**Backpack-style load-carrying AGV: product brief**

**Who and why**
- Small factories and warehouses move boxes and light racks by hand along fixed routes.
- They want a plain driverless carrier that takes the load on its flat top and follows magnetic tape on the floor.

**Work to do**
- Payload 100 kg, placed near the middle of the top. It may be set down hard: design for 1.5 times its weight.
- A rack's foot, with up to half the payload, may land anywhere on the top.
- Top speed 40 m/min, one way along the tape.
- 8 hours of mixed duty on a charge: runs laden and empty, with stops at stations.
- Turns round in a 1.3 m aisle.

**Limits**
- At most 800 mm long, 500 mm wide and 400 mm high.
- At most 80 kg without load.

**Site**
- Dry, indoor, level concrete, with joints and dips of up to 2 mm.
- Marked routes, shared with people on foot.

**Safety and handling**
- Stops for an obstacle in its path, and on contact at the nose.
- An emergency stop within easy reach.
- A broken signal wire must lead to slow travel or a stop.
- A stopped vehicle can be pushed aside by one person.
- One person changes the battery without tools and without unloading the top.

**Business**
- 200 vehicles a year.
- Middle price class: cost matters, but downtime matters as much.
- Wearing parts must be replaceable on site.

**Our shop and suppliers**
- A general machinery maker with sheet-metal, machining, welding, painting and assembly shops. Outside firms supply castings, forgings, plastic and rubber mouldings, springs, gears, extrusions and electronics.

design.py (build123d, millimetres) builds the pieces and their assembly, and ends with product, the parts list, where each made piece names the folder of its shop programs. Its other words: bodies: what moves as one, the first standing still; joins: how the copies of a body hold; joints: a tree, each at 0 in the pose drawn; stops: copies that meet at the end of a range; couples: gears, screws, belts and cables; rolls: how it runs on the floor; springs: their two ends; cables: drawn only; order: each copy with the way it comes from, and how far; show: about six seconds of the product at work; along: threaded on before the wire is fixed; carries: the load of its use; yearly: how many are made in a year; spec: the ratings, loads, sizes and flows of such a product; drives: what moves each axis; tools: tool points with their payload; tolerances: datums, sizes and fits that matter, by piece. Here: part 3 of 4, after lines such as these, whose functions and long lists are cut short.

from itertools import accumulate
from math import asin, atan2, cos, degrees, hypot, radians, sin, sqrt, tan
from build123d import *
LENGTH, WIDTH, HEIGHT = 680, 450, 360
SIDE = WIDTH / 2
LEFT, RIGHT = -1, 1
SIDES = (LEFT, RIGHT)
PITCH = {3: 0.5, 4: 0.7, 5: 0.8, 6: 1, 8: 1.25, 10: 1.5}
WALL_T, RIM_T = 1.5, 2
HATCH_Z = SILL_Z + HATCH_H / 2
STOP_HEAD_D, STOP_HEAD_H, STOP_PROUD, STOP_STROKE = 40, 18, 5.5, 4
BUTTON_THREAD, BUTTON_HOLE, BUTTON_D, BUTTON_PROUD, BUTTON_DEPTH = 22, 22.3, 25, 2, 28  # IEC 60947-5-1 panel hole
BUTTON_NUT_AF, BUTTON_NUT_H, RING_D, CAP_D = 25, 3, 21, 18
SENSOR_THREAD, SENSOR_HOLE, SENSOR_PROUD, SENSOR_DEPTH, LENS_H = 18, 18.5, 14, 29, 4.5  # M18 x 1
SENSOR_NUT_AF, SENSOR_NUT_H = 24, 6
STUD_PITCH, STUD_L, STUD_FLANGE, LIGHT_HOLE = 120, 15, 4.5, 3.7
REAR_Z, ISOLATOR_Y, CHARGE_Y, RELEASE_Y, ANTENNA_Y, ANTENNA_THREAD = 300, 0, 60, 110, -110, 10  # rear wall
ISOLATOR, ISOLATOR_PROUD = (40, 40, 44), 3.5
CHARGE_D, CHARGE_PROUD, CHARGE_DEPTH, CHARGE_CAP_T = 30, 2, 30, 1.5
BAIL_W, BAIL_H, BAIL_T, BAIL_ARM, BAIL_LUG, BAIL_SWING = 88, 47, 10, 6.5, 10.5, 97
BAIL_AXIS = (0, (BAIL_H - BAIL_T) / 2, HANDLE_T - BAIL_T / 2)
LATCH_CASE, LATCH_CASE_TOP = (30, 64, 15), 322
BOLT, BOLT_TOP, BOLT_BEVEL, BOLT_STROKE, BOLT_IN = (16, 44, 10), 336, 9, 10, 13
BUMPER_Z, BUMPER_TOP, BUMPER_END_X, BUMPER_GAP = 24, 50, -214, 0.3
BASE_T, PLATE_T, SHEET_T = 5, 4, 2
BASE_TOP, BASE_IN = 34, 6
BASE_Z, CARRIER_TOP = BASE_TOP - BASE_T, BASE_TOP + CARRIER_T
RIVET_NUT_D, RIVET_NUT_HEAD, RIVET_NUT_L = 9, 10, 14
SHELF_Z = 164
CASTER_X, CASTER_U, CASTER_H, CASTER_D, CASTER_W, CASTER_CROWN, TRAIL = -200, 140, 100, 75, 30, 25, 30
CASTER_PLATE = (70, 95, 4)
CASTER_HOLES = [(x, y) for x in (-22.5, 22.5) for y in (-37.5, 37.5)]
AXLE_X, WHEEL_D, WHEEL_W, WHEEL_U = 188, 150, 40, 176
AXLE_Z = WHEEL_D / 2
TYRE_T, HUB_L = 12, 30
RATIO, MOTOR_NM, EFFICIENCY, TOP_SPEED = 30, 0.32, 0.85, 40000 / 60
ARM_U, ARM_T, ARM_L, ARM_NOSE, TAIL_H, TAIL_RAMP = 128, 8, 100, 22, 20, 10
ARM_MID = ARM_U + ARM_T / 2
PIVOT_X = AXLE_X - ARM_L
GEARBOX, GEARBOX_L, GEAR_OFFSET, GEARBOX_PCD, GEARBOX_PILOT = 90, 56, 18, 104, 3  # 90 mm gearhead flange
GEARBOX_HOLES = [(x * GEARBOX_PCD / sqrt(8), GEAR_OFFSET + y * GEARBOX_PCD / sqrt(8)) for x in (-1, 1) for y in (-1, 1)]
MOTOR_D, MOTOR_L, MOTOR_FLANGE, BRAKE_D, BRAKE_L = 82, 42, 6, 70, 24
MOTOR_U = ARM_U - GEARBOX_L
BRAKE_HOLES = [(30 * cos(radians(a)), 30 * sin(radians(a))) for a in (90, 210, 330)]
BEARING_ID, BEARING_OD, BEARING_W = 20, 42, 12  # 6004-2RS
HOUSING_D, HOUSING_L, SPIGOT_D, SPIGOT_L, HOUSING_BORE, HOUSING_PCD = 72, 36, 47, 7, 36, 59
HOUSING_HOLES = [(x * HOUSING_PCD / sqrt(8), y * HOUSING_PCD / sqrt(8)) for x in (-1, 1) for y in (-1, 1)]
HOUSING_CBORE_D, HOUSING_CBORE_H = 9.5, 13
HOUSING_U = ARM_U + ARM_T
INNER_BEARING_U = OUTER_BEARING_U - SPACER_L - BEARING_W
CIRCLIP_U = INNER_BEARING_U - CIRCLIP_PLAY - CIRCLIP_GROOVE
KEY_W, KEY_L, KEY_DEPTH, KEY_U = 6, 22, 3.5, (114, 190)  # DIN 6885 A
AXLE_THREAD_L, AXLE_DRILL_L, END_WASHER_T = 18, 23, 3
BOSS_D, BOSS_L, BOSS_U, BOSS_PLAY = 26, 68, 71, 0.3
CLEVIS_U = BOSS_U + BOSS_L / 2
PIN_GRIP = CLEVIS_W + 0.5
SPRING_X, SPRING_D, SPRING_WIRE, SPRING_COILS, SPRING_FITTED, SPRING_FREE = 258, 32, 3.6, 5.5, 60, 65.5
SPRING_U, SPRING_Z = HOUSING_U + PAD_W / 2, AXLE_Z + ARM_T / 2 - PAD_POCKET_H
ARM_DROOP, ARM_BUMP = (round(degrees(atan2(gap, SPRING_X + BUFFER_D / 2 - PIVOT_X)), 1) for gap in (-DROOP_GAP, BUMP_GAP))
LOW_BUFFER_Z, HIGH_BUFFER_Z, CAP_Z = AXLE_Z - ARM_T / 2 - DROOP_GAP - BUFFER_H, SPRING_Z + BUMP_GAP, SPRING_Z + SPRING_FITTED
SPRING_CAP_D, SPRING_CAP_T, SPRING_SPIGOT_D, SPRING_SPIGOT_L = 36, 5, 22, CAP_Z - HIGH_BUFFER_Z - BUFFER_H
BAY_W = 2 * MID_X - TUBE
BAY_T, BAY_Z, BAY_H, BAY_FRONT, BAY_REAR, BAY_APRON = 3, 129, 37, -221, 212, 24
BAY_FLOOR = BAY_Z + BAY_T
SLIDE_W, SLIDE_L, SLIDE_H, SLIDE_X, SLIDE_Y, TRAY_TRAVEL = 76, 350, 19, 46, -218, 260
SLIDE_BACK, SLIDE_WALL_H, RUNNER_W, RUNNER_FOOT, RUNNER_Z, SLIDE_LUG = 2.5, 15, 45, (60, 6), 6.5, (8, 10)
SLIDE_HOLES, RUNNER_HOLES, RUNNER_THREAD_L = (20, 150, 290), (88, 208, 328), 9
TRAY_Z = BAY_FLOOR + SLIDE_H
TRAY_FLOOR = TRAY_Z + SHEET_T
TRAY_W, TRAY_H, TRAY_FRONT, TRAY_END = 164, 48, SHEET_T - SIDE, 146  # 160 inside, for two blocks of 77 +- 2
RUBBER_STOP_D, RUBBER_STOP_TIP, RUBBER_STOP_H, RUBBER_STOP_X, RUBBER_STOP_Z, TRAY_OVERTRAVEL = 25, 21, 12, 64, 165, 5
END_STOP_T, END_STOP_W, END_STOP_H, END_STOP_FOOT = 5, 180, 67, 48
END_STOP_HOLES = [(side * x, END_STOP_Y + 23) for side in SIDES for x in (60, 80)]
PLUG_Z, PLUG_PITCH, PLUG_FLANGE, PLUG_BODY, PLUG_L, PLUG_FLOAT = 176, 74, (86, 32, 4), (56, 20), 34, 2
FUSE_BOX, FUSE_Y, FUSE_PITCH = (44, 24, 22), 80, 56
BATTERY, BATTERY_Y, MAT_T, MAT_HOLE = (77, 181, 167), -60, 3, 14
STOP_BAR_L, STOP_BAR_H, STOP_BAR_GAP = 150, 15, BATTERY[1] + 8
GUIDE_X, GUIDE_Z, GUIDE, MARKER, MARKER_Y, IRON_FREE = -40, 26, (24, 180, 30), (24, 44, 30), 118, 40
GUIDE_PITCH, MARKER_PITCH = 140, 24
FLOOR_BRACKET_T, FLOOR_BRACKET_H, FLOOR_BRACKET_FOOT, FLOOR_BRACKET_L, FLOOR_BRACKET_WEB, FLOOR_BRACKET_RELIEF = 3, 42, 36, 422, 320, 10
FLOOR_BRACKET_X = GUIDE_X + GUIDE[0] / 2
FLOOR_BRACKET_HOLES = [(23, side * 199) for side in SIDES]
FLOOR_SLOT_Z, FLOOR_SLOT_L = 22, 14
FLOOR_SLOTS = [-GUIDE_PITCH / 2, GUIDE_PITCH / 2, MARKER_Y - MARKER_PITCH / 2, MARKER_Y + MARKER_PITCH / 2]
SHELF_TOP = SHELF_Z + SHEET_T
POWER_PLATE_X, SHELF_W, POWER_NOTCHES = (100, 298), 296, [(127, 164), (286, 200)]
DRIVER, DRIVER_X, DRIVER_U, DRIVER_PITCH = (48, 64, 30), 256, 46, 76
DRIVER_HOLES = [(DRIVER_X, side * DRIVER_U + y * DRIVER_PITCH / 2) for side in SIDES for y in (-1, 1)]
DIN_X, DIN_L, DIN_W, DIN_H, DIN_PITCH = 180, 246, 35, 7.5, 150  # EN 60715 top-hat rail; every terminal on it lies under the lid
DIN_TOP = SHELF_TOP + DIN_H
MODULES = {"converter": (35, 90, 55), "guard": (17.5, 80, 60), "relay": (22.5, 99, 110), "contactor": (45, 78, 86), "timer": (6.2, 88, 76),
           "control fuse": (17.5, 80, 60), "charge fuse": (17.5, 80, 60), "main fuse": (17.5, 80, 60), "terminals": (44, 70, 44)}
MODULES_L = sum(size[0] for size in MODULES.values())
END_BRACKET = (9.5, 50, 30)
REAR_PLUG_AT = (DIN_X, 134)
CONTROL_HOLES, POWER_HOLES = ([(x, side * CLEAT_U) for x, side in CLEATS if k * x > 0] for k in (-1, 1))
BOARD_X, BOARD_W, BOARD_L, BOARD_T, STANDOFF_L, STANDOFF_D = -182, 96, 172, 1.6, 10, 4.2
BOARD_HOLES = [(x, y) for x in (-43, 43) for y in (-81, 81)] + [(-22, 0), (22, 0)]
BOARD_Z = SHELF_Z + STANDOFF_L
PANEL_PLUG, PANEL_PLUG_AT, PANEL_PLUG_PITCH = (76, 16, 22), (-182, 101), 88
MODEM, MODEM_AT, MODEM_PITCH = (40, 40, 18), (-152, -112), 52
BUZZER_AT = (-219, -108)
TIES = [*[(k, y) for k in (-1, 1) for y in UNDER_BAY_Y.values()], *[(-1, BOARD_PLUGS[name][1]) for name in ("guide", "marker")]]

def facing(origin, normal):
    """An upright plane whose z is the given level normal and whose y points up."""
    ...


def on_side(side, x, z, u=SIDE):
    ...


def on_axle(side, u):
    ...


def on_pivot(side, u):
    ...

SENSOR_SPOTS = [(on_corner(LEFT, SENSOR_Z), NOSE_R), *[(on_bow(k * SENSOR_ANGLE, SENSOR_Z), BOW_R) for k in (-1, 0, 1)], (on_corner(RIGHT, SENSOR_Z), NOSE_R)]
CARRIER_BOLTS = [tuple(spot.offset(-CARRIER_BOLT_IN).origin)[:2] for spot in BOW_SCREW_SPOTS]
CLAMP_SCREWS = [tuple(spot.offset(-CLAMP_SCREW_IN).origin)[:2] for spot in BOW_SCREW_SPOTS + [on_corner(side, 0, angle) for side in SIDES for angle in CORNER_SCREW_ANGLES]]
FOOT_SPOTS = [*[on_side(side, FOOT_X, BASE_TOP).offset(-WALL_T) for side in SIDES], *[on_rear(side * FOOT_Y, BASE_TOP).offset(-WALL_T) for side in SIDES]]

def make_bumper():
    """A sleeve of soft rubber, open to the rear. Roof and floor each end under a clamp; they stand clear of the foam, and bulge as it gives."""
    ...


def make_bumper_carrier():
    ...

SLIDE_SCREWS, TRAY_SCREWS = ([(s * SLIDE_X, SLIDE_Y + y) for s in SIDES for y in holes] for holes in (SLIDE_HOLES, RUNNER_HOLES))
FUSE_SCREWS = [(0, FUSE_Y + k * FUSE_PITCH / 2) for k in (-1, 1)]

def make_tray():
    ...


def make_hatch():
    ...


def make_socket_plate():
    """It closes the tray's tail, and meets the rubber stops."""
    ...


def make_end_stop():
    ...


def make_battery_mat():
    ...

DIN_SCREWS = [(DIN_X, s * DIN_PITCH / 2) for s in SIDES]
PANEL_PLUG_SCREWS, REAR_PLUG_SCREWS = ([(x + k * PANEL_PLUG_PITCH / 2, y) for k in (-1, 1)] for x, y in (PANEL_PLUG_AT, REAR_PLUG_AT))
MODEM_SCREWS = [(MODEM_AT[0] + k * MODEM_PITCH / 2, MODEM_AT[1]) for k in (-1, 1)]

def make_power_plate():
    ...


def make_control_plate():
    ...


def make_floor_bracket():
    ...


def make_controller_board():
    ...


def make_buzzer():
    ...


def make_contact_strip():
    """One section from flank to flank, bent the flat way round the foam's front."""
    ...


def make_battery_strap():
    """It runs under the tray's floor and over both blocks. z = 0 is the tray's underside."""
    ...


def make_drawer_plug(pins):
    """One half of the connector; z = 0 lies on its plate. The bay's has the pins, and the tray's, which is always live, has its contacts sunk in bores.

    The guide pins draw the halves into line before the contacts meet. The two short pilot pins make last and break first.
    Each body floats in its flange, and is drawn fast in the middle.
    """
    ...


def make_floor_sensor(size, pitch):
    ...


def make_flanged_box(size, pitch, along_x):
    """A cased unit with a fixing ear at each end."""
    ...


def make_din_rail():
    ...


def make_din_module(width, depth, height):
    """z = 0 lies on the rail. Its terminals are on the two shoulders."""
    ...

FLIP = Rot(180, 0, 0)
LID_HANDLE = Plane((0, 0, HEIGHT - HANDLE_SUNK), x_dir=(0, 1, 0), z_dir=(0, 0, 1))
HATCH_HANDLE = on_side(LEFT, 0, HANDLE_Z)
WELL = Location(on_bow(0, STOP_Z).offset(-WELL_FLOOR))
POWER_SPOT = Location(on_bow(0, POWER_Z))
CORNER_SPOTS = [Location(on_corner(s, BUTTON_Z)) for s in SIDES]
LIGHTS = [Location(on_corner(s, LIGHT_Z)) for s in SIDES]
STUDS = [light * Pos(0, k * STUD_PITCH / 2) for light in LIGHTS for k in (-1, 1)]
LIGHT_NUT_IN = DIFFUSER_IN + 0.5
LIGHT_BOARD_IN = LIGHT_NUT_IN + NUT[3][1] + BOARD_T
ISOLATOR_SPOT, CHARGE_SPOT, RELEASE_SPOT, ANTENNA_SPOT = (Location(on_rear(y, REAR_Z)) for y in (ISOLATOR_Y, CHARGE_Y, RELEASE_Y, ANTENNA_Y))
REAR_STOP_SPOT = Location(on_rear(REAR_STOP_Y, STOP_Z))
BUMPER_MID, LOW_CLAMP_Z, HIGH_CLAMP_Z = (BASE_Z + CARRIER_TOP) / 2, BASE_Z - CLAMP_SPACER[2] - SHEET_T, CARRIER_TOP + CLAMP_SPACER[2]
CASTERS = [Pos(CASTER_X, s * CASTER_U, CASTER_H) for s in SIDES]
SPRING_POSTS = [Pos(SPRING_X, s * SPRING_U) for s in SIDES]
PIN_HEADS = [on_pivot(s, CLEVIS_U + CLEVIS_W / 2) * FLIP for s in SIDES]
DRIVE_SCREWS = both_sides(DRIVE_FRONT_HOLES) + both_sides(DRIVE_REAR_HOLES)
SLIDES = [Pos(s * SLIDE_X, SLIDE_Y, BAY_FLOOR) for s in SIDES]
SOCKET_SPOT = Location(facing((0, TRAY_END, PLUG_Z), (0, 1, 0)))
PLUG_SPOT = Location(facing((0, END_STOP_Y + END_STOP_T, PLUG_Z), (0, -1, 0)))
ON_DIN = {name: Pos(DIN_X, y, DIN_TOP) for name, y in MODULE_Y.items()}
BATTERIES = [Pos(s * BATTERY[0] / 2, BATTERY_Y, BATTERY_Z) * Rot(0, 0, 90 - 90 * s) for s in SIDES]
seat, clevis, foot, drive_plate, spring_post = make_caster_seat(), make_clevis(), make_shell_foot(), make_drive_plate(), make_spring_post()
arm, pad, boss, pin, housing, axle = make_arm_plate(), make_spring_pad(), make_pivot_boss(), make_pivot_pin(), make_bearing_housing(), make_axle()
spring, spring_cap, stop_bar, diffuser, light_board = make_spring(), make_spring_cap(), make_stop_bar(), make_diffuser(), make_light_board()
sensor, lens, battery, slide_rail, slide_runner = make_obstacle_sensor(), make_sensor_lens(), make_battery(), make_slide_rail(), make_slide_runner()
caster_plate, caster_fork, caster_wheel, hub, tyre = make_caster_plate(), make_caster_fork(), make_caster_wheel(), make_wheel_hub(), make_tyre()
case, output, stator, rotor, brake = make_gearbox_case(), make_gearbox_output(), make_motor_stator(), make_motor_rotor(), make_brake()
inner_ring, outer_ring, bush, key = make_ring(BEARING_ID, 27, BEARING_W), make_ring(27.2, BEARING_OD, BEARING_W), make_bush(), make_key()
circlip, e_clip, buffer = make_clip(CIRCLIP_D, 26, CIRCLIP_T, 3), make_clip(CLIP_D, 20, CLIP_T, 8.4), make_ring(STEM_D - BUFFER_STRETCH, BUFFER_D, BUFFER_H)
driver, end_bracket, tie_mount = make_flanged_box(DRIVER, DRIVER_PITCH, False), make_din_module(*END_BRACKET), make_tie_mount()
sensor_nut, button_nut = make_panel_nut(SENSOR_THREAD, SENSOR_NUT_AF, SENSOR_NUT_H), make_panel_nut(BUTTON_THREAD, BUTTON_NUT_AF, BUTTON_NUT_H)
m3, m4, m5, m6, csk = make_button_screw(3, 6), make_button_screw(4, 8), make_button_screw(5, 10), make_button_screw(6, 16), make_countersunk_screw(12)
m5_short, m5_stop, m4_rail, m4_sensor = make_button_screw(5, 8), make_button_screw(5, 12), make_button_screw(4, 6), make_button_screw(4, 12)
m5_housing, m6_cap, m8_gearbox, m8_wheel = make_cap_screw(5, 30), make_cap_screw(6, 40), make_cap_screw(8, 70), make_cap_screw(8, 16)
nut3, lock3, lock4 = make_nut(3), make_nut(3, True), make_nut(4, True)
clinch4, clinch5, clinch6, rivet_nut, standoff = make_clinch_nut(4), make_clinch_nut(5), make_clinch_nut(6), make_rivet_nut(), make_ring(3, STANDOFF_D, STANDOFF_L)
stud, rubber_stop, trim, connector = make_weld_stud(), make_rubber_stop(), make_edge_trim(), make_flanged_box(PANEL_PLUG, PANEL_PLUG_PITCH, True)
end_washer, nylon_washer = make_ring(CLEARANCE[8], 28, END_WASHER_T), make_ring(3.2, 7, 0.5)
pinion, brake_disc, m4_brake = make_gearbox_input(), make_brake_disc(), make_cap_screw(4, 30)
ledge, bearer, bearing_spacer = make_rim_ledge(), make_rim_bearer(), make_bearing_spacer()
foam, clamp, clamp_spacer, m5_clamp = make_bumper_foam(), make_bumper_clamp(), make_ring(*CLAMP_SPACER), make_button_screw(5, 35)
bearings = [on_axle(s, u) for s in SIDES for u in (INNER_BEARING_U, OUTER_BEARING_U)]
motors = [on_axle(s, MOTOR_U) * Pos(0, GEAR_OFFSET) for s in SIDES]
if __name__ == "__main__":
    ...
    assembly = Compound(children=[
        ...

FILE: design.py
        *[spot * Pos(0, 0, -LIGHT_NUT_IN) * nylon_washer for spot in STUDS],  # Light washer
        *[spot * Pos(0, 0, -LIGHT_NUT_IN) * FLIP * nut3 for spot in STUDS],  # Light nut
        *[spot * Pos(0, 0, -LIGHT_BOARD_IN) * FLIP * lock3 for spot in STUDS],  # Light lock nut

        Pos(0, 0, BUMPER_Z) * make_bumper(),  # Bumper-1
        Pos(0, 0, BASE_TOP) * make_bumper_carrier(),  # Bumper carrier-1
        *[Pos(0, 0, BUMPER_MID) * Rot(90 - 90 * s, 0, 0) * foam for s in SIDES],  # Bumper foam
        Pos(0, 0, BUMPER_MID) * make_contact_strip(),  # Bumper contact strip-1
        *[Pos(0, 0, z) * clamp for z in (LOW_CLAMP_Z, HIGH_CLAMP_Z)],  # Bumper clamp
        *[Pos(x, y, z) * clamp_spacer for z in (LOW_CLAMP_Z + SHEET_T, CARRIER_TOP) for x, y in CLAMP_SCREWS],  # Clamp spacer
        *[Pos(x, y, HIGH_CLAMP_Z + SHEET_T) * clinch5 for x, y in CLAMP_SCREWS],  # Clinch nut M5
        *[Pos(x, y, LOW_CLAMP_Z) * FLIP * m5_clamp for x, y in CLAMP_SCREWS],  # Clamp screw, thread lock
        *[Pos(x, y, BASE_Z) * FLIP * m6 for x, y in CARRIER_BOLTS],  # Bumper screw, thread lock

        *[spot * caster_plate for spot in CASTERS],  # Caster plate
        *[spot * caster_fork for spot in CASTERS],  # Caster fork
        *[Pos(CASTER_X + TRAIL, s * CASTER_U, CASTER_D / 2) * Rot(90, 0, 0) * caster_wheel for s in SIDES],  # Caster wheel
        *[spot * Pos(x, y, -CASTER_PLATE[2]) * FLIP * m6 for spot in CASTERS for x, y in CASTER_HOLES],  # Caster screw, thread lock
        *[spot * Pos(x, y, BASE_T) * clinch6 for spot in CASTERS for x, y in CASTER_HOLES],  # Clinch nut M6

        *[Pos(0, 0, BASE_Z - BASE_T / 2) * Rot(90 - 90 * s, 0, 0) * drive_plate for s in SIDES],  # Drive plate
        *[Pos(x, y, BASE_TOP) * clinch6 for x, y in DRIVE_SCREWS],  # Clinch nut M6
        *[Pos(x, y, BASE_Z - BASE_T) * FLIP * m6 for x, y in DRIVE_SCREWS],  # Drive screw, thread lock
        *[Pos(PIVOT_X, s * CLEVIS_U, AXLE_Z) * clevis for s in SIDES],  # Clevis
        *[Pos(AXLE_X, s * ARM_MID + ARM_T / 2, AXLE_Z) * Rot(90, 0, 0) * arm for s in SIDES],  # Arm plate
        *[spot * Pos(0, 0, AXLE_Z - ARM_T / 2) * pad for spot in SPRING_POSTS],  # Spring pad
        *[on_pivot(s, BOSS_U) * boss for s in SIDES],  # Pivot boss
        *[place * bush for s in SIDES for place in (on_pivot(s, BOSS_U) * FLIP, on_pivot(s, BOSS_U + BOSS_L))],  # Pivot bush
        *[spot * pin for spot in PIN_HEADS],  # Pivot pin
        *[spot * Pos(0, 0, PIN_GRIP + 0.05) * Rot(0, 0, 90) * e_clip for spot in PIN_HEADS],  # Pin clip
        *[on_axle(s, HOUSING_U) * housing for s in SIDES],  # Bearing housing
        *[on_axle(s, HOUSING_U + HOUSING_L - HOUSING_CBORE_H) * Pos(x, y) * m5_housing for s in SIDES for x, y in HOUSING_HOLES],  # Housing screw
        *[spot * outer_ring for spot in bearings],  # Bearing outer ring
        *[spot * inner_ring for spot in bearings],  # Bearing inner ring
        *[on_axle(s, INNER_BEARING_U + BEARING_W) * bearing_spacer for s in SIDES],  # Bearing spacer
        *[on_axle(s, 0) * axle for s in SIDES],  # Axle
        *[on_axle(s, CIRCLIP_U + 0.05) * circlip for s in SIDES],  # Circlip
        *[on_axle(s, u) * Pos(BEARING_ID / 2 - KEY_DEPTH, 0) * key for s in SIDES for u in KEY_U],  # Key
        *[on_axle(s, ARM_U) * case for s in SIDES],  # Gearbox case
        *[on_axle(s, ARM_U) * output for s in SIDES],  # Gearbox output
        *[spot * stator for spot in motors],  # Motor stator
        *[spot * rotor for spot in motors],  # Motor rotor
        *[spot * Pos(0, 0, -MOTOR_L) * brake for spot in motors],  # Motor brake
        *[spot * Pos(0, 0, -MOTOR_L) * brake_disc for spot in motors],  # Brake disc
        *[spot * Pos(x, y, 1.5 - MOTOR_L - BRAKE_L) * FLIP * m4_brake for spot in motors for x, y in BRAKE_HOLES],  # Brake screw
        *[spot * pinion for spot in motors],  # Gearbox input
        *[on_axle(s, MOTOR_U - MOTOR_FLANGE) * Pos(x, y) * FLIP * m8_gearbox for s in SIDES for x, y in GEARBOX_HOLES],  # Gearbox screw
        *[on_axle(s, WHEEL_U) * hub for s in SIDES],  # Wheel hub
        *[on_axle(s, WHEEL_U) * tyre for s in SIDES],  # Tyre
        *[on_axle(s, WHEEL_U + HUB_L) * end_washer for s in SIDES],  # Wheel washer
        *[on_axle(s, WHEEL_U + HUB_L + END_WASHER_T) * m8_wheel for s in SIDES],  # Wheel screw, thread lock

        *[spot * Pos(0, 0, BASE_Z) * spring_post for spot in SPRING_POSTS],  # Spring post
        *[spot * Pos(0, 0, z) * buffer for z in (LOW_BUFFER_Z, HIGH_BUFFER_Z) for spot in SPRING_POSTS],  # Buffer
        *[spot * Pos(0, 0, SPRING_Z) * spring for spot in SPRING_POSTS],  # Suspension spring
        *[spot * Pos(0, 0, CAP_Z) * spring_cap for spot in SPRING_POSTS],  # Spring cap
        *[spot * Pos(0, 0, CAP_Z + SPRING_CAP_T) * m6_cap for spot in SPRING_POSTS],  # Spring screw, thread lock

        Pos(0, 0, BAY_FLOOR) * make_end_stop(),  # End stop-1
        *[Pos(x, y, BAY_Z) * FLIP * clinch5 for x, y in END_STOP_HOLES + SLIDE_SCREWS],  # Clinch nut M5
        *[Pos(x, y, BAY_FLOOR + END_STOP_T) * m5_stop for x, y in END_STOP_HOLES],  # End stop screw, thread lock
        *[PLUG_SPOT * Pos(s * RUBBER_STOP_X, RUBBER_STOP_Z - PLUG_Z, END_STOP_T) * FLIP * rubber_stop for s in SIDES],  # Rubber stop
        PLUG_SPOT * make_drawer_plug(True),  # Battery plug-1
        *[Location(facing((k * BAY_W / 2, y, BAY_Z + BAY_H / 2), (k, 0, 0))) * tie_mount for k, y in TIES],  # Cable tie mount
        *[spot * slide_rail for spot in SLIDES],  # Slide rail
        *[spot * slide_runner for spot in SLIDES],  # Slide runner
        *[Pos(x, y, BAY_FLOOR + SLIDE_BACK) * m5_short for x, y in SLIDE_SCREWS],  # Slide screw, thread lock
        Pos(0, 0, TRAY_Z) * make_tray(),  # Tray-1
        *[Pos(x, y, TRAY_FLOOR) * m5_short for x, y in TRAY_SCREWS],  # Tray screw, thread lock
        Location(on_side(LEFT, 0, HATCH_Z, SIDE - SHEET_T)) * make_hatch(),  # Hatch-1
        Pos(0, TRAY_END + PLATE_T, TRAY_Z) * Rot(90, 0, 0) * make_socket_plate(),  # Socket plate-1
        *[Pos(0, BATTERY_Y + k * (STOP_BAR_GAP + PLATE_T) / 2, TRAY_FLOOR) * Rot(90, 0, 0) * stop_bar for k in (-1, 1)],  # Stop bar
        SOCKET_SPOT * make_drawer_plug(False),  # Battery socket-1
        *[spot * Pos(k * PLUG_PITCH / 2, 0, -PLUG_FLANGE[2]) * FLIP * m4 for spot in (PLUG_SPOT, SOCKET_SPOT) for k in (-1, 1)],  # Screw M4
        Pos(0, FUSE_Y, TRAY_FLOOR) * Rot(0, 0, 90) * make_flanged_box(FUSE_BOX, FUSE_PITCH, True),  # Battery fuse-1
        *[Pos(x, y, TRAY_Z) * FLIP * clinch4 for x, y in FUSE_SCREWS],  # Clinch nut M4
        *[Pos(x, y, TRAY_FLOOR + 3) * m4 for x, y in FUSE_SCREWS],  # Screw M4
        Pos(0, BATTERY_Y, TRAY_FLOOR) * make_battery_mat(),  # Battery mat-1
        *[spot * battery for spot in BATTERIES],  # Battery
        Pos(0, BATTERY_Y, TRAY_Z) * make_battery_strap(),  # Battery strap-1

        Pos(FLOOR_BRACKET_X, 0, BASE_Z - FLOOR_BRACKET_T) * make_floor_bracket(),  # Floor bracket-1
        *[Pos(FLOOR_BRACKET_X + x, y, BASE_Z - FLOOR_BRACKET_T) * FLIP * m5_short for x, y in FLOOR_BRACKET_HOLES],  # Screw M5, thread lock
        Pos(GUIDE_X, 0, GUIDE_Z) * make_floor_sensor(GUIDE, GUIDE_PITCH),  # Guide sensor-1
        Pos(GUIDE_X, MARKER_Y, GUIDE_Z) * make_floor_sensor(MARKER, MARKER_PITCH),  # Marker sensor-1
        *[Pos(FLOOR_BRACKET_X + FLOOR_BRACKET_T, y, GUIDE_Z + FLOOR_SLOT_Z) * Rot(0, 90, 0) * m4_sensor for y in FLOOR_SLOTS],  # Sensor screw

        Pos(0, 0, SHELF_Z) * make_power_plate(),  # Power plate-1
        *[Pos(x, y, SHELF_Z) * FLIP * clinch4 for x, y in DRIVER_HOLES + DIN_SCREWS + REAR_PLUG_SCREWS],  # Clinch nut M4
        *[Pos(reach, 0, SHELF_Z) * Rot(0, 0, turn) * trim for (reach, _), turn in zip(POWER_NOTCHES, (0, 180))],  # Edge trim
        *[Pos(x, y, SHELF_TOP) * m5_short for x, y in POWER_HOLES],  # Screw M5, thread lock
        Pos(*REAR_PLUG_AT, SHELF_TOP) * connector,  # Rear connector-1
        *[Pos(DRIVER_X, s * DRIVER_U, SHELF_TOP) * driver for s in SIDES],  # Motor driver
        *[Pos(x, y, SHELF_TOP + 3) * m4 for x, y in DRIVER_HOLES + REAR_PLUG_SCREWS],  # Screw M4
        Pos(DIN_X, 0, SHELF_TOP) * make_din_rail(),  # DIN rail-1
        *[Pos(x, y, SHELF_TOP + 1) * m4_rail for x, y in DIN_SCREWS],  # Rail screw
        ON_DIN["converter"] * make_din_module(*MODULES["converter"]),  # DC converter-1
        ON_DIN["guard"] * make_din_module(*MODULES["guard"]),  # Battery guard-1
        ON_DIN["relay"] * make_din_module(*MODULES["relay"]),  # Safety relay-1
        ON_DIN["contactor"] * make_din_module(*MODULES["contactor"]),  # Contactor-1
        ON_DIN["timer"] * make_din_module(*MODULES["timer"]),  # Release timer-1
        ON_DIN["control fuse"] * make_din_module(*MODULES["control fuse"]),  # Control fuse-1
        ON_DIN["charge fuse"] * make_din_module(*MODULES["charge fuse"]),  # Charge fuse-1
        ON_DIN["main fuse"] * make_din_module(*MODULES["main fuse"]),  # Main fuse-1
        ON_DIN["terminals"] * make_din_module(*MODULES["terminals"]),  # Terminal block-1
        *[Pos(DIN_X, s * (MODULES_L + END_BRACKET[0]) / 2, DIN_TOP) * end_bracket for s in SIDES],  # End bracket

        Pos(0, 0, SHELF_Z) * make_control_plate(),  # Control plate-1
        *[Pos(x, y, SHELF_Z) * FLIP * clinch4 for x, y in PANEL_PLUG_SCREWS + MODEM_SCREWS],  # Clinch nut M4
        *[Pos(x, y, SHELF_TOP) * m5_short for x, y in CONTROL_HOLES],  # Screw M5, thread lock
        *[Pos(BOARD_X + x, y, SHELF_Z) * standoff for x, y in BOARD_HOLES],  # Standoff
        Pos(BOARD_X, 0, BOARD_Z) * make_controller_board(),  # Controller board-1
        *[Pos(BOARD_X + x, y, BOARD_Z + BOARD_T) * m3 for x, y in BOARD_HOLES],  # Board screw
        Pos(*PANEL_PLUG_AT, SHELF_TOP) * connector,  # Panel connector-1
        Pos(*MODEM_AT, SHELF_TOP) * make_flanged_box(MODEM, MODEM_PITCH, True),  # Radio modem-1
        *[Pos(x, y, SHELF_TOP + 3) * m4 for x, y in PANEL_PLUG_SCREWS + MODEM_SCREWS],  # Screw M4
        Pos(*BUZZER_AT, SHELF_TOP) * make_buzzer(),  # Buzzer-1
        Pos(*BUZZER_AT, SHELF_Z) * FLIP * button_nut,  # Panel nut-8
        REAR_STOP_SPOT * Pos(0, 0, -WALL_T) * FLIP * button_nut,  # Panel nut-9
    ])


# ---------------------------------------------------------------- the product

def copies(name, *numbers):
    return [f"{name}-{n}" for n in numbers]


def upto(name, last, first=1):
    return copies(name, *range(first, last + 1))


def made(folder, material, finish, **more):
    return {"folder": folder, "material": material, "finish": finish, **more}


def bought(name, finish, material, grams, **more):
    return {"bought": name, "finish": finish, "material": material, "grams": grams, **more}


def thread(male, d, pitch, start, end):
    return [{"male": male, "d": d, "pitch": pitch, "from": [0, 0, start], "to": [0, 0, end]}]


def floor_sensor_threads(size, pitch):
    return [{"male": False, "d": 4, "pitch": PITCH[4], "from": [size[0] / 2, k * pitch / 2, FLOOR_SLOT_Z], "to": [size[0] / 2 - 10, k * pitch / 2, FLOOR_SLOT_Z]} for k in (-1, 1)]


def put(names, way=None, travel=30, **more):
    names = [names] if isinstance(names, str) else names
    return {"put": names, **({"from": list(way), "travel": travel} if way else {}), **more}


def hinge(name, on, at, axis, **more):
    return {"name": name, "type": "hinge", "on": on, "moves": name, "at": list(at), "axis": list(axis), **more}


S235, DC01, DX51 = "mild steel S235", "steel DC01", "galvanised steel DX51D"
SHELL_PAINT, FRAME_PAINT, ZINC = "#cfcfcf paint", "#44484e paint", "zinc steel"
MOTOR = "brushless motor 24 V 100 W, 0.32 N m, 3000 rpm, with Hall encoder"
REDUCER = "parallel-shaft gearbox 30:1, 90 mm flange, hollow output 20, 17 N m"
BRAKE = "spring-applied brake 0.5 N m, 24 V 5 W"
CASTER = "swivel caster 75 x 30, crowned polyurethane tread, trail 30, double ball race, 170 kg"
WHEEL = "drive wheel 150 x 40, polyurethane on aluminium, bore 20 H7 with keyway"
HANDLE = "recessed folding handle 112 x 72, stainless"
LATCH = "recessed folding handle 112 x 72 with slam latch, stainless: spring bolt 16 x 10, 10 N, drawn 10 by the bail, holds 1 kN"
STOP = "emergency stop switch 22 mm, 40 mm twist-release head, 3 NC, 24 V 3 A"
GAUGE = "battery gauge 24 V with lit LCD, snap-in"
POWER = "latching push switch 22 mm, 24 V 5 A, red ring lamp"
CORNER = "momentary push switch 22 mm, 24 V 2 A, blue ring lamp"
RELEASE = "momentary (hold-to-run) push switch 22 mm, cap sunk in a guard collar, 3 NO and 1 NC, 24 V 3 A, amber ring lamp"
OBSTACLE = "ultrasonic sensor M18, 50 to 800 mm, 30 deg cone, 24 V 25 mA, distance as 0 to 10 V, PNP output that is on while clear, sync lead"
CHARGING = "charging socket 22 mm, 2 pole 10 A and a break contact, with tethered cap"
SLIDE = "ball-bearing drawer slide 76 x 19 x 350, travel 260, 60 kg a pair lying flat, hold-in detent 20 N, out stop with release lever"
UP, DOWN, AHEAD, ASTERN, PORT, STARBOARD = (0, 0, 1), (0, 0, -1), (-1, 0, 0), (1, 0, 0), (0, -1, 0), (0, 1, 0)
NAMES = {LEFT: "left", RIGHT: "right"}
NUMBERS = {LEFT: 1, RIGHT: 2}
ON_RAIL = ["End bracket-1", "DC converter-1", "Battery guard-1", "Safety relay-1", "Contactor-1", "Release timer-1", "Control fuse-1", "Charge fuse-1", "Main fuse-1", "Terminal block-1", "End bracket-2"]

pieces = {
    "Base plate": made("base_plate", S235, FRAME_PAINT),
    "Rear sill": made("rear_sill", S235, FRAME_PAINT),
    "Post": made("post", S235, FRAME_PAINT),
    "Front post": made("front_post", S235, FRAME_PAINT),
    "Side rail": made("side_rail", S235, FRAME_PAINT),
    "Cross rail": made("cross_rail", S235, FRAME_PAINT),
    "Caster seat": made("caster_seat", S235, FRAME_PAINT),
    "Battery bay": made("battery_bay", S235, FRAME_PAINT),
    "Cleat": made("cleat", S235, FRAME_PAINT),
    "Rim ledge": made("rim_ledge", S235, FRAME_PAINT),
    "Rim bearer": made("rim_bearer", S235, FRAME_PAINT),
    "Latch keeper": made("latch_keeper", S235, FRAME_PAINT),
    "Shell wall": made("shell_wall", DC01, SHELL_PAINT),
    "Rim": made("rim", "steel S355", SHELL_PAINT),
    "Stop well": made("stop_well", DC01, "#8c8e8a paint"),
    "Left shell bracket": made("left_shell_bracket", DC01, SHELL_PAINT),
    "Right shell bracket": made("right_shell_bracket", DC01, SHELL_PAINT),
    "Shell foot": made("shell_foot", DC01, SHELL_PAINT),
    "Lid": made("lid", "aluminium 6061-T6", "#858585 paint"),
    "Diffuser": made("diffuser", "acrylic", "#0a14e6 plastic"),
    "Light board": made("light_board", "FR4", "white plastic"),
    "Bumper": made("bumper", "rubber EPDM", "black rubber"),  # 50 Shore A
    "Bumper foam": made("bumper_foam", "foam", "black foam"),  # firm polyurethane, 100 kg/m3: modulus 0.4 MPa, 50 kPa at 40 %, 150 kPa at 70 %
    "Bumper clamp": made("bumper_clamp", S235, ZINC),
    "Bumper carrier": made("bumper_carrier", "aluminium 6061-T6", "aluminium"),
    "Drive plate": made("drive_plate", S235, ZINC),
    "Clevis": made("clevis", S235, ZINC),
    "Spring post": made("spring_post", S235, ZINC),
    "Arm plate": made("arm_plate", S235, ZINC),
    "Spring pad": made("spring_pad", S235, ZINC),
    "Pivot boss": made("pivot_boss", S235, ZINC),
    "Pivot pin": made("pivot_pin", "alloy steel 42CrMo4", "blackened steel"),
    "Bearing housing": made("bearing_housing", "aluminium 6061-T6", "aluminium"),
    "Axle": made("axle", "alloy steel 42CrMo4", "blackened steel"),
    "Bearing spacer": made("bearing_spacer", "free-cutting steel 11SMnPb30", "blackened steel"),
    "Suspension spring": made("suspension_spring", "spring steel", "blackened steel"),
    "Spring cap": made("spring_cap", "free-cutting steel 11SMnPb30", ZINC),
    "End stop": made("end_stop", S235, ZINC),
    "Tray": made("tray", S235, SHELL_PAINT),
    "Hatch": made("hatch", DC01, SHELL_PAINT),
    "Socket plate": made("socket_plate", S235, SHELL_PAINT),
    "Stop bar": made("stop_bar", S235, SHELL_PAINT),
    "Battery mat": made("battery_mat", "rubber EPDM", "black rubber"),
    "Floor bracket": made("floor_bracket", "aluminium 5052-H32", "aluminium"),
    "Power plate": made("power_plate", DX51, ZINC),
    "Control plate": made("control_plate", DX51, ZINC),
    "Controller board": made("controller_board", "FR4", "green plastic"),

    "Handle dish": bought(HANDLE, "#a9adb3 paint", "stainless steel 304", 150),
    "Handle bail": bought(HANDLE, "#b4b8be paint", "stainless steel 304", 90),
    "Latch dish": bought(LATCH, "#a9adb3 paint", "stainless steel 304", 230),
    "Latch bail": bought(LATCH, "#b4b8be paint", "stainless steel 304", 90),
    "Latch bolt": bought(LATCH, "stainless steel", "stainless steel 304", 50),
    "Emergency stop switch": bought(STOP, "black plastic", "PA6", 30, threads=thread(True, BUTTON_THREAD, 1, 0, 2 - BUTTON_DEPTH)),
    "Emergency stop button": bought(STOP, "#e01414 plastic", "PA6", 15),
    "Battery gauge": bought(GAUGE, "#9aa2aa plastic", "ABS", 19),
    "Gauge face": bought(GAUGE, "#303032 plastic", "PC", 1),
    "Gauge display": bought(GAUGE, "#a4e03c plastic", "glass", 3),
    "Power switch": bought(POWER, "stainless steel", "stainless steel 304", 25, threads=thread(True, BUTTON_THREAD, 1, 0, -BUTTON_DEPTH)),
    "Power lamp": bought(POWER, "#d85a60 plastic", "PC", 1),
    "Power cap": bought(POWER, "#c4c4c8 paint", "stainless steel 304", 5),
    "Corner switch": bought(CORNER, "stainless steel", "stainless steel 304", 25, threads=thread(True, BUTTON_THREAD, 1, 0, -BUTTON_DEPTH)),
    "Corner lamp": bought(CORNER, "#2c46b4 plastic", "PC", 1),
    "Corner cap": bought(CORNER, "#eef0f4 paint", "stainless steel 304", 5),
    "Isolator": bought("battery isolator switch with key, 22 mm bush, 48 V 32 A", "#c0281e plastic", "PA6", 95, threads=thread(True, BUTTON_THREAD, 1, ISOLATOR_PROUD, -WALL_T)),
    "Charging socket": bought(CHARGING, "black plastic", "PA6 V0", 25, threads=thread(True, BUTTON_THREAD, 1, 0, -CHARGE_DEPTH)),
    "Charging cap": bought(CHARGING, "black rubber", "rubber EPDM", 2),
    "Brake release switch": bought(RELEASE, "stainless steel", "stainless steel 304", 30, threads=thread(True, BUTTON_THREAD, 1, 0, -BUTTON_DEPTH)),
    "Brake release lamp": bought(RELEASE, "#e89a20 plastic", "PC", 1),
    "Brake release cap": bought(RELEASE, "#c4c4c8 paint", "stainless steel 304", 5),
    "Antenna": bought("flat panel antenna 2.4 GHz with M10 stud and SMA socket", "black plastic", "ABS", 20, threads=thread(True, ANTENNA_THREAD, 1, 0, -14)),
    "Antenna nut": bought("panel nut M10 x 1", "brass", "brass C360", 2, threads=thread(False, ANTENNA_THREAD, 1, 0, 3)),
    "Panel nut": bought("panel nut M22 x 1", "stainless steel", "brass C360", 4, threads=thread(False, BUTTON_THREAD, 1, 0, BUTTON_NUT_H)),
    "Obstacle sensor": bought(OBSTACLE, "brass", "brass C360", 35, threads=thread(True, SENSOR_THREAD, 1, SENSOR_PROUD - LENS_H, -SENSOR_DEPTH)),
    "Sensor lens": bought(OBSTACLE, "#161616 plastic", "PBT-GF30", 1),
    "Sensor nut": bought("sensor nut M18 x 1", "#343432 plastic", "PA6", 2, threads=thread(False, SENSOR_THREAD, 1, 0, SENSOR_NUT_H)),
    "Bumper contact strip": bought("safety contact strip 11 x 6, closes at 25 N and 1.5 mm, least bend radius 50, 24 V, 8k2 end resistor, self-adhesive", "yellow rubber", "rubber EPDM", 40),
    "Clamp spacer": bought("spacer ring for M5, 5.3 x 10 x 4", ZINC, S235, 1.8),
    "Caster plate": bought(CASTER, ZINC, S235, 290),
    "Caster fork": bought(CASTER, ZINC, S235, 240),
    "Caster wheel": bought(CASTER, "#3a3a3a rubber", "TPU", 160),
    "Gearbox case": bought(REDUCER, "#9a9ca0 paint", "aluminium A380", 1250),
    "Gearbox output": bought(REDUCER, "steel", "steel C45", 250),
    "Gearbox input": bought(REDUCER, "steel", "steel C45", 13),
    "Motor stator": bought(MOTOR, "black paint", "aluminium A380", 900, threads=[
        {"male": False, "d": 4, "pitch": PITCH[4], "from": [x, y, -MOTOR_L], "to": [x, y, 9 - MOTOR_L]} for x, y in BRAKE_HOLES]),
    "Motor rotor": bought(MOTOR, "steel", "steel C45", 310),
    "Motor brake": bought(BRAKE, ZINC, S235, 380),
    "Brake disc": bought(BRAKE, "#5a4a3a plastic", S235, 40),
    "Wheel hub": bought(WHEEL, "aluminium", "aluminium A356", 520),
    "Tyre": bought(WHEEL, "#262626 rubber", "TPU", 250),
    "Pivot bush": bought("flanged bush 12 x 16 x 16, oiled sintered bronze", "bronze", "sintered bronze", 13),
    "Bearing outer ring": {"bought": "BEARING 6004"},
    "Bearing inner ring": {"bought": "BEARING 6004"},
    "Circlip": bought("retaining clip for shafts (circlip) DIN 471 20 x 1.2", "blackened steel", "spring steel", 2),
    "Key": bought("parallel key DIN 6885 A 6 x 6 x 22", "steel", "steel C45", 6),
    "Wheel washer": bought("large washer DIN 440 M8, 28 x 3", ZINC, S235, 13),
    "Buffer": bought("rubber buffer sleeve 20 x 12 x 12", "black rubber", "rubber NR", 4),
    "Battery": bought("sealed lead-acid battery 12 V 22 Ah, M5 terminals", "#2a2a2e plastic", "ABS", 6300),
    "Battery strap": bought("battery tie-down strap, polyester webbing 38 x 1.5, with cam buckle", "black fabric", "fabric", 90),
    "Slide rail": bought(SLIDE, ZINC, S235, 700),
    "Slide runner": bought(SLIDE, ZINC, S235, 480, threads=[
        {"male": False, "d": 5, "pitch": PITCH[5], "from": [0, y, SLIDE_H], "to": [0, y, SLIDE_H - RUNNER_THREAD_L]} for y in RUNNER_HOLES]),
    "Battery plug": bought("drawer connector plug, 2 pole 50 A and 2 pilot pins, two tapered guide pins, floats 2 mm each way, 5 mm of overtravel", "#c0281e plastic", "PBT-GF30 V0", 70),
    "Battery socket": bought("drawer connector socket, 2 pole 50 A and 2 bridged pilot contacts, sprung contacts, 15 N to mate, floats 2 mm each way, 5 mm of overtravel", "#c0281e plastic", "PBT-GF30 V0", 55),
    "Battery fuse": bought("covered fuse holder with 30 A bolt-down fuse, 32 V", "black plastic", "PA6 V0", 35),
    "Guide sensor": bought("magnetic guide sensor, 16 points, 24 V 60 mA, RS-485", "#1f4fa0 plastic", "ABS", 190, threads=floor_sensor_threads(GUIDE, GUIDE_PITCH)),
    "Marker sensor": bought("magnetic marker sensor, 24 V 20 mA, NPN", "#1f4fa0 plastic", "ABS", 50, threads=floor_sensor_threads(MARKER, MARKER_PITCH)),
    "Motor driver": bought("brushless motor driver 24 V 10 A, 15 A peak, safe torque off, 24 V inputs for enable and speed limit, inrush limiter, brake output, RS-485", "black paint", "aluminium 6063-T6", 150),
    "DIN rail": bought("top-hat rail EN 60715 35 x 7.5", ZINC, DX51, 60),
    "DC converter": bought("DC converter 18-36 V to 24 V 30 W, rail clip", "#8a8e94 plastic", "PC V0", 120),
    "Battery guard": bought("undervoltage cut-off for 24 V lead-acid, 6 A, opens at 22 V, closes at 25 V, rail clip", "#8a8e94 plastic", "PC V0", 60),
    "Safety relay": bought("safety relay 24 V for stop button and contact strip, 3 safety contacts, feedback loop, manual reset, rail clip", "#f0c814 plastic", "PA6 V0", 190),
    "Contactor": bought("DC contactor 25 A with mirror contact, 24 V 2.4 W coil with suppressor, rail clip", "#e4e4e0 plastic", "PA6 V0", 330),
    "Release timer": bought("on-delay timer relay 24 V, 2 s, 1 changeover contact 6 A, rail clip", "#8a8e94 plastic", "PA6 V0", 35),
    "Control fuse": bought("fuse holder with 4 A fuse 10 x 38, rail clip", "#e4e4e0 plastic", "PA6 V0", 60),
    "Charge fuse": bought("fuse holder with 6 A fuse 10 x 38, rail clip", "#e4e4e0 plastic", "PA6 V0", 60),
    "Main fuse": bought("fuse holder with 16 A fuse 10 x 38, rail clip", "#e4e4e0 plastic", "PA6 V0", 60),
    "Terminal block": bought("distribution terminal block 6 mm2, 41 A, with keyed plugs, rail clip", "#8a8e94 plastic", "PA6 V0", 100),  # a row of three-level terminals, drawn as one
    "End bracket": bought("screw end bracket for top-hat rail, rail clip", "#8a8e94 plastic", "PA6", 12),
    "Edge trim": bought("edge trim clip profile 7 x 5 for 2 mm sheet, 150 long", "black plastic", "PVC", 6),
    "Cable tie mount": bought("self-adhesive cable tie mount 13 x 13 with tie 2.5", "white plastic", "PA6", 1),
    "Panel connector": bought("keyed plug and socket, 16 pole, 8 A, screw flange", "#3c9a50 plastic", "PA6 V0", 40),
    "Rear connector": bought("keyed plug and socket, 2 pole 40 A and 16 pole 10 A, screw flange", "#e07820 plastic", "PA6 V0", 55),
    "Radio modem": bought("radio modem 2.4 GHz, 5 V 0.6 W, UART, antenna socket", "#1f4fa0 plastic", "ABS", 40),
    "Buzzer": bought("panel buzzer 22 mm, 24 V 20 mA", "black plastic", "ABS", 20, threads=thread(True, BUTTON_THREAD, 1, 0, -20)),
    "Rivet nut": bought("countersunk rivet nut M6, knurled", ZINC, "cold-heading steel C10C", 4, threads=thread(False, 6, PITCH[6], 0, -RIVET_NUT_L)),
    "Weld stud": bought("weld stud ISO 13918 PT M3 x 15", "steel", S235, 0.9, threads=thread(True, 3, PITCH[3], -1, -STUD_L)),
    # Screws and nuts without a nylon insert go in with medium thread lock, except where they clamp plastics or boards.
    "Handle screw": {"bought": "ISO10642 M4x12", "finish": "stainless steel"},
    "Sensor screw": {"bought": "ISO7380 M4x12", "finish": "stainless steel"},
    "Lid screw, thread lock": {"bought": "ISO7380 M6x16", "finish": "blackened steel"},
    **{name: {"bought": size} for name, size in {
        "Shell screw, thread lock": "ISO7380 M5x10", "Handle nut": "ISO10511 M4", "Light nut": "ISO4032 M3", "Light washer": "NYLON M3",
        "Light lock nut": "ISO10511 M3", "Brake screw": "ISO4762 M4x30", "End stop screw, thread lock": "ISO7380 M5x12", "Clamp screw, thread lock": "ISO7380 M5x35",
        "Bumper screw, thread lock": "ISO7380 M6x16", "Caster screw, thread lock": "ISO7380 M6x16", "Drive screw, thread lock": "ISO7380 M6x16",
        "Pin clip": "DIN6799 10", "Housing screw": "ISO4762 M5x30", "Gearbox screw": "ISO4762 M8x70", "Wheel screw, thread lock": "ISO4762 M8x16",
        "Spring screw, thread lock": "ISO4762 M6x40", "Slide screw, thread lock": "ISO7380 M5x8", "Tray screw, thread lock": "ISO7380 M5x8",
        "Screw M5, thread lock": "ISO7380 M5x8", "Rail screw": "ISO7380 M4x6", "Screw M4": "ISO7380 M4x8",
        "Board screw": "ISO7380 M3x6", "Standoff": "STANDOFF M3x10", "Rubber stop": "FOOT 25x12",
        "Clinch nut M4": "CLINCH M4", "Clinch nut M5": "CLINCH M5", "Clinch nut M6": "CLINCH M6"}.items()},
}

bodies = {
    "frame": ["Base plate-1"],
    "tray": ["Tray-1", "Hatch-1", "Socket plate-1", *upto("Stop bar", 2), "Battery socket-1", "Battery fuse-1", "Battery mat-1", "Battery strap-1",
             "Latch dish-1", *upto("Battery", 2), *upto("Slide runner", 2), *upto("Tray screw, thread lock", 6), *upto("Clinch nut M4", 2), *upto("Screw M4", 6, 3),
             *upto("Handle screw", 8, 5), *upto("Handle nut", 8, 5)],
    "lid bail": ["Handle bail-1"],
    "hatch bail": ["Latch bail-1"],
    "latch bolt": ["Latch bolt-1"],
    "stop button": ["Emergency stop button-1"],
    "rear stop button": ["Emergency stop button-2"],
}
joints = [
    {"name": "tray", "type": "slide", "on": "frame", "moves": "tray", "at": [0, 0, TRAY_Z], "axis": list(PORT), "range": [0, TRAY_TRAVEL],
     "after": {"latch bolt": BOLT_STROKE}, "holds_by": ["Latch bolt-1", "Latch keeper-1"]},
    {"name": "latch bolt", "type": "slide", "on": "tray", "moves": "latch bolt", "at": [0, BOLT_IN + BOLT[2] / 2 - SIDE, LATCH_CASE_TOP], "axis": list(DOWN), "range": [0, BOLT_STROKE],
     "holds_by": ["Latch bolt-1", "Latch dish-1"]},
    hinge("lid bail", "frame", LID_HANDLE.from_local_coords(BAIL_AXIS), -LID_HANDLE.x_dir, range=[0, BAIL_SWING], holds_by="hand"),
    hinge("hatch bail", "tray", HATCH_HANDLE.from_local_coords(BAIL_AXIS), -HATCH_HANDLE.x_dir, range=[0, BAIL_SWING], holds_by="hand"),
    # The stop button is also twisted to let go; that turn, the push caps' strokes and the isolator's key stay inside their units
    {"name": "stop button", "type": "slide", "on": "frame", "moves": "stop button", "at": list(WELL.position), "axis": list(ASTERN), "range": [0, STOP_STROKE],
     "holds_by": ["Emergency stop button-1", "Emergency stop switch-1"]},
    {"name": "rear stop button", "type": "slide", "on": "frame", "moves": "rear stop button", "at": list(REAR_STOP_SPOT.position), "axis": list(AHEAD), "range": [0, STOP_STROKE],
     "holds_by": ["Emergency stop button-2", "Emergency stop switch-2"]},
]
stops = [
    {"joint": "tray", "at": 0, "between": ["Socket plate-1", "Rubber stop-1"]},
    {"joint": "tray", "at": TRAY_TRAVEL, "between": ["Slide runner-1", "Slide rail-1"]},
    {"joint": "latch bolt", "at": BOLT_STROKE, "between": ["Latch bolt-1", "Latch dish-1"]},
    {"joint": "stop button", "at": STOP_STROKE, "between": ["Emergency stop button-1", "Emergency stop switch-1"]},
    {"joint": "rear stop button", "at": STOP_STROKE, "between": ["Emergency stop button-2", "Emergency stop switch-2"]},
]
couples, springs, drives = [], [], []

# Frame, drive plates and arms: MIG fillets. Shell and tray: TIG, ground flush outside. Studs: capacitor discharge.
joins = [
    *[[name, "Base plate-1", "weld"] for name in copies("Post", 1, 2, 4, 5) + upto("Caster seat", 2)],
    *[[name, "Rear sill-1", "weld"] for name in copies("Post", 3, 6)],
    *[[name, "Battery bay-1", "weld"] for name in copies("Post", 1, 2, 4, 5)],
    *[[cleat, post, "weld"] for cleat, post in zip(upto("Cleat", 8), ["Front post-1", *upto("Post", 3), "Front post-2", *upto("Post", 6, 4)])],
    *[[ledge, rail, "weld"] for ledge, rail in zip(upto("Rim ledge", 8), copies("Side rail", 1, 1, 2, 2) + copies("Cross rail", 1, 1, 2, 2))],
    *[[bearer, rail, "weld"] for bearer, rail in zip(upto("Rim bearer", 8), 4 * ["Side rail-1"] + 4 * ["Side rail-2"])],
    ["Latch keeper-1", "Side rail-1", "weld"],
    *[[name, "Shell wall-1", "weld"] for name in ["Rim-1", "Stop well-1", *upto("Left shell bracket", 2), *upto("Right shell bracket", 2), *upto("Shell foot", 4)]],
    *[["Shell wall-1", name, "weld"] for name in upto("Weld stud", 4)],
    *[[name, "Tray-1", "weld"] for name in ["Hatch-1", "Socket plate-1", *upto("Stop bar", 2)]],
    *[[nut, host, "press"] for nut, host in zip(upto("Clinch nut M5", 22), upto("Shell foot", 4) + 8 * ["Bumper clamp-2"] + 10 * ["Battery bay-1"])],
    *[[nut, host, "press"] for nut, host in zip(upto("Clinch nut M4", 14), 2 * ["Tray-1"] + 8 * ["Power plate-1"] + 4 * ["Control plate-1"])],
    *[[nut, host, "press"] for nut, host in zip(upto("Clinch nut M6", 16), 4 * ["Caster seat-1"] + 4 * ["Caster seat-2"] + 4 * ["Base plate-1"] + 4 * ["Rear sill-1"])],
    *[[standoff, "Control plate-1", "press"] for standoff in upto("Standoff", len(BOARD_HOLES))],
    ["Battery gauge-1", "Shell wall-1", "snap"],
    *[[foam, name, "glue"] for foam in upto("Bumper foam", 2) for name in ("Bumper carrier-1", "Bumper contact strip-1")],
    ["Battery mat-1", "Tray-1", "glue"], *[["Battery strap-1", name, "tie"] for name in upto("Battery", 2)],
    *[[name, "End stop-1", "glue"] for name in upto("Rubber stop", 2)],
    *[[name, "Battery bay-1", "glue"] for name in upto("Cable tie mount", len(TIES))],
    *[[name, "DIN rail-1", "clamp"] for name in ON_RAIL],
    *[[name, "Power plate-1", "clamp"] for name in upto("Edge trim", 2)],
]

drive_steps = []

for s in SIDES:
    n, side, out, inward = NUMBERS[s], NAMES[s], (0, s, 0), (0, -s, 0)
    first, second, four = 2 * n - 1, 2 * n, range(4 * n - 3, 4 * n + 1)
    brake_screws = upto("Brake screw", 3 * n, 3 * n - 2)
    bodies |= {
        f"{side} arm": [*[f"{name}-{n}" for name in ("Arm plate", "Spring pad", "Pivot boss", "Bearing housing", "Gearbox case", "Motor stator", "Motor brake")],
                        *copies("Pivot bush", first, second), *copies("Bearing outer ring", first, second), *copies("Housing screw", *four), *copies("Gearbox screw", *four), *brake_screws],
        f"{side} wheel": [*[f"{name}-{n}" for name in ("Tyre", "Wheel hub", "Axle", "Bearing spacer", "Circlip", "Gearbox output", "Wheel washer", "Wheel screw, thread lock")],
                          *copies("Key", first, second), *copies("Bearing inner ring", first, second)],
        f"{side} rotor": [f"Motor rotor-{n}", f"Gearbox input-{n}", f"Brake disc-{n}"],
        f"{side} swivel": [f"Caster fork-{n}"],
        f"{side} caster": [f"Caster wheel-{n}"],
    }
    joints += [
        hinge(f"{side} arm", "frame", (PIVOT_X, s * CLEVIS_U, AXLE_Z), PORT, range=[ARM_DROOP, ARM_BUMP]),  # it droops where the floor dips
        hinge(f"{side} wheel", f"{side} arm", (AXLE_X, s * (WHEEL_U + WHEEL_W / 2), AXLE_Z), PORT),
        hinge(f"{side} rotor", f"{side} arm", (AXLE_X, s * MOTOR_U, AXLE_Z + GEAR_OFFSET), PORT),
        hinge(f"{side} swivel", "frame", (CASTER_X, s * CASTER_U, CASTER_H), UP),
        hinge(f"{side} caster", f"{side} swivel", (CASTER_X + TRAIL, s * CASTER_U, CASTER_D / 2), PORT),
    ]
    stops += [
        {"joint": f"{side} arm", "at": ARM_DROOP, "between": [f"Spring pad-{n}", f"Buffer-{n}"]},
        {"joint": f"{side} arm", "at": ARM_BUMP, "between": [f"Spring pad-{n}", f"Buffer-{n + 2}"]},
    ]
    couples += [{"follows": f"{side} rotor", "drive": f"{side} wheel", "ratio": RATIO, "between": [f"Gearbox input-{n}", f"Gearbox output-{n}"], "unit": True}]
    springs += [{"copy": f"Suspension spring-{n}", "from": [f"{side} arm", [SPRING_X, s * SPRING_U, SPRING_Z]], "to": ["frame", [SPRING_X, s * SPRING_U, CAP_Z]]}]
    drives += [{"joint": f"{side} wheel", "by": [f"Motor stator-{n}", f"Motor rotor-{n}"], "rated": round(MOTOR_NM * RATIO * EFFICIENCY, 1),
                "peak": round(1.5 * MOTOR_NM * RATIO * EFFICIENCY), "speed": round(degrees(TOP_SPEED / AXLE_Z)), "brake": True}]
    joins += [
        *[[name, f"Caster seat-{n}", "weld"] for name in (f"Front post-{n}", f"Post-{3 * n - 2}")],
        *[[name, f"Drive plate-{n}", "weld"] for name in (f"Clevis-{n}", f"Spring post-{n}")],
        *[[name, f"Side rail-{n}", "weld"] for name in [f"Front post-{n}", *upto("Post", 3 * n, 3 * n - 2), *upto("Cross rail", 2)]],
        *[[nut, f"Side rail-{n}", "crimp"] for nut in upto("Rivet nut", 3 * n, 3 * n - 2)],  # upset behind the tube's wall, drawn without the bulge
        [f"Pivot boss-{n}", f"Arm plate-{n}", "weld"], [f"Spring pad-{n}", f"Arm plate-{n}", "weld"],
        *[[f"Pivot bush-{k}", f"Pivot boss-{n}", "press"] for k in (first, second)],
        *[[f"Bearing inner ring-{k}", f"Axle-{n}", "press"] for k in (first, second)],
        [f"Circlip-{n}", f"Axle-{n}", "snap"],
        *[[f"Buffer-{k}", f"Spring post-{n}", "press"] for k in (n, n + 2)],  # rubber, stretched over the stem
    ]
    keyway = (-s, 0, 0)
    arm_steps = [
        put(f"Arm plate-{n}"), put(f"Pivot boss-{n}", inward, 80), put(f"Spring pad-{n}", out),
        put(f"Pivot bush-{first}", inward), put(f"Pivot bush-{second}", out),
        put(f"Bearing housing-{n}", out), put(copies("Housing screw", *four), out, 50),
        {"group": f"{side} axle", "steps": [put(f"Axle-{n}"), put([f"Bearing outer ring-{second}", f"Bearing inner ring-{second}"], inward, 90), put(f"Bearing spacer-{n}", inward, 70)]},
        put(f"@{side} axle", out, 90),
        put([f"Bearing outer ring-{first}", f"Bearing inner ring-{first}"], inward, 60), put(f"Circlip-{n}", inward, 50),
        put(copies("Key", first, second), keyway, 10), put([f"Gearbox {part}-{n}" for part in ("case", "output", "input")], inward, 50),
        put([f"Motor stator-{n}", f"Motor rotor-{n}"], inward), put(copies("Gearbox screw", *four), inward, 120),
        put([f"Motor brake-{n}", f"Brake disc-{n}"], inward), put(brake_screws, inward, 40)]
    drive_steps += [  # a drive is built on the bench; it also comes out of the finished vehicle, by its four screws and two plugs
        {"group": f"{side} drive", "steps": [
            put(f"Drive plate-{n}"), put([f"Clevis-{n}", f"Spring post-{n}"], UP), put(f"Buffer-{n}", UP, 70),
            {"group": f"{side} swing arm", "steps": arm_steps},
            put(f"@{side} swing arm", UP, 90), put(f"Pivot pin-{n}", out, 100), put(f"Pin clip-{n}", UP, 20),
            put(f"Buffer-{n + 2}", UP), put(f"Suspension spring-{n}", UP, 60), put(f"Spring cap-{n}", UP, 40), put(f"Spring screw, thread lock-{n}", UP, 50),
            put([f"Wheel hub-{n}", f"Tyre-{n}"], out, 60), put(f"Wheel washer-{n}", out), put(f"Wheel screw, thread lock-{n}", out)]},
        put(f"@{side} drive", DOWN, WHEEL_D), put(copies("Drive screw, thread lock", first, second, first + 4, second + 4), DOWN),
    ]


def through_wall(spot, unit, nut):
    """A unit goes into the wall from outside, and its nut on from inside."""
    normal = Plane(spot).z_dir
    return [put(unit, tuple(normal), 50), put(nut, tuple(-normal), 45)]


def with_nuts(sheet, nuts, side, way, travel=30):
    """A piece takes its clinch nuts on the press, from that side, before it is welded in."""
    group = sheet.lower().replace("-", " ")
    return [{"group": group, "steps": [put(sheet), put(nuts, side)]}, put(f"@{group}", way, travel)]


shell_steps = [
    put("Shell wall-1"), put("Rim-1", UP), put("Stop well-1", ASTERN),
    put(upto("Left shell bracket", 2), STARBOARD), put(upto("Right shell bracket", 2), PORT),
    *[step for n, spot in enumerate(FOOT_SPOTS, 1) for step in with_nuts(f"Shell foot-{n}", f"Clinch nut M5-{n}", UP, tuple(-spot.z_dir))],
    *[put(copies("Weld stud", 2 * k + 1, 2 * k + 2), tuple(-Plane(spot).z_dir)) for k, spot in enumerate(LIGHTS)],
    *through_wall(WELL, ["Emergency stop switch-1", "Emergency stop button-1"], "Panel nut-1"),
    *through_wall(REAR_STOP_SPOT, ["Emergency stop switch-2", "Emergency stop button-2"], "Panel nut-9"),
    put("Isolator-1", AHEAD), put("Panel nut-2", ASTERN),
    *through_wall(CHARGE_SPOT, ["Charging socket-1", "Charging cap-1"], "Panel nut-3"),
    *through_wall(RELEASE_SPOT, ["Brake release switch-1", "Brake release lamp-1", "Brake release cap-1"], "Panel nut-7"),
    *through_wall(ANTENNA_SPOT, "Antenna-1", "Antenna nut-1"),
    *through_wall(POWER_SPOT, ["Power switch-1", "Power lamp-1", "Power cap-1"], "Panel nut-4"),
    put(["Battery gauge-1", "Gauge display-1", "Gauge face-1"], AHEAD),
]
for n, spot in enumerate(CORNER_SPOTS, 1):
    inside = tuple(-Plane(spot).z_dir)
    shell_steps += [*through_wall(spot, [f"Corner switch-{n}", f"Corner lamp-{n}", f"Corner cap-{n}"], f"Panel nut-{n + 4}"),
                    put(f"Diffuser-{n}", inside), put(copies("Light washer", 2 * n - 1, 2 * n), inside), put(copies("Light nut", 2 * n - 1, 2 * n), inside),
                    put(f"Light board-{n}", inside), put(copies("Light lock nut", 2 * n - 1, 2 * n), inside)]
for n, (spot, _) in enumerate(SENSOR_SPOTS, 1):
    shell_steps += [*through_wall(Location(spot), [f"Obstacle sensor-{n}", f"Sensor lens-{n}"], f"Sensor nut-{n + 5}"), put(f"Sensor nut-{n}", tuple(spot.z_dir))]

order = [
    put("Base plate-1"), put(upto("Clinch nut M6", 12, 9), UP),
    *with_nuts("Caster seat-1", upto("Clinch nut M6", 4), UP, UP), *with_nuts("Caster seat-2", upto("Clinch nut M6", 8, 5), UP, UP),
    put(copies("Post", 1, 2, 4, 5), UP), put(upto("Front post", 2), UP),
    *with_nuts("Battery bay-1", upto("Clinch nut M5", 22, 13), DOWN, UP, 250),
    put(upto("Side rail", 2), UP), put(upto("Cross rail", 2), UP),
    put(copies("Post", 3, 6), DOWN), *with_nuts("Rear sill-1", upto("Clinch nut M6", 16, 13), UP, DOWN),
    put(upto("Cleat", 4), STARBOARD), put(upto("Cleat", 8, 5), PORT),
    # Ledges and bearers are welded with the frame's top on the jig's table, the rails on gauge blocks, so that all stand level with the rim's underside.
    put(upto("Rim ledge", 8), UP), put(upto("Rim bearer", 8), UP), put("Latch keeper-1", DOWN),
    # The frame is welded in one jig and coated here, its threads plugged. Shell, tray, drive plates and arms are likewise coated after their last weld.
    put(upto("Rivet nut", 6), UP),
    *[put(name, (k, 0, 0)) for name, (k, _) in zip(upto("Cable tie mount", len(TIES)), TIES)],
    *[put([f"Caster plate-{n}", f"Caster fork-{n}", f"Caster wheel-{n}"], DOWN, 110) for n in (1, 2)],
    put(upto("Caster screw, thread lock", 8), DOWN, 20),
    *drive_steps,
    {"group": "floor sensors", "steps": [put("Floor bracket-1"), put(["Guide sensor-1", "Marker sensor-1"], AHEAD), put(upto("Sensor screw", 4), ASTERN)]},
    put("@floor sensors", DOWN, 50), put(upto("Screw M5, thread lock", 2), DOWN),
    *[put([f"Slide rail-{n}", f"Slide runner-{n}"], UP) for n in (1, 2)], put(upto("Slide screw, thread lock", 6), UP),
    {"group": "end stop", "steps": [put("End stop-1"), put(upto("Rubber stop", 2), PORT), put("Battery plug-1", STARBOARD, 50), put(copies("Screw M4", 1, 2), STARBOARD)]},
    put("@end stop", UP, 60), put(upto("End stop screw, thread lock", 4), UP),
    put("Bumper carrier-1", UP), put(upto("Bumper screw, thread lock", 4), DOWN),
    put(upto("Bumper foam", 2), AHEAD, 60), put("Bumper contact strip-1", AHEAD, 110), put("Bumper-1", AHEAD, 160),
    put(upto("Clamp spacer", 16, 9), UP), *with_nuts("Bumper clamp-2", upto("Clinch nut M5", 12, 5), UP, UP),
    put(upto("Clamp spacer", 8), DOWN), put("Bumper clamp-1", DOWN), put(upto("Clamp screw, thread lock", 8), DOWN, 45),
    {"group": "power", "steps": [
        put("Power plate-1"), put(upto("Clinch nut M4", 10, 3), DOWN), put("Edge trim-1", AHEAD), put("Edge trim-2", ASTERN),
        put("DIN rail-1", UP), put(upto("Rail screw", 2), UP), *[put(name, STARBOARD, DIN_L) for name in ON_RAIL],
        put([*upto("Motor driver", 2), "Rear connector-1"], UP), put(upto("Screw M4", 12, 7), UP)]},
    put("@power", path=[[0, 0, 10], [220, 0, 0]]), put(upto("Screw M5, thread lock", 6, 3), UP),
    {"group": "control", "steps": [
        put("Control plate-1"), put(upto("Clinch nut M4", 14, 11), DOWN), put(upto("Standoff", len(BOARD_HOLES)), DOWN),
        put("Controller board-1", UP), put(upto("Board screw", len(BOARD_HOLES)), UP),
        put(["Panel connector-1", "Radio modem-1"], UP), put(upto("Screw M4", 16, 13), UP), put("Buzzer-1", UP), put("Panel nut-8", DOWN)]},
    put("@control", UP, 220), put(upto("Screw M5, thread lock", 10, 7), UP),
    {"group": "shell", "steps": shell_steps},
    put("@shell", UP, HEIGHT), put(upto("Shell screw, thread lock", 4), DOWN),
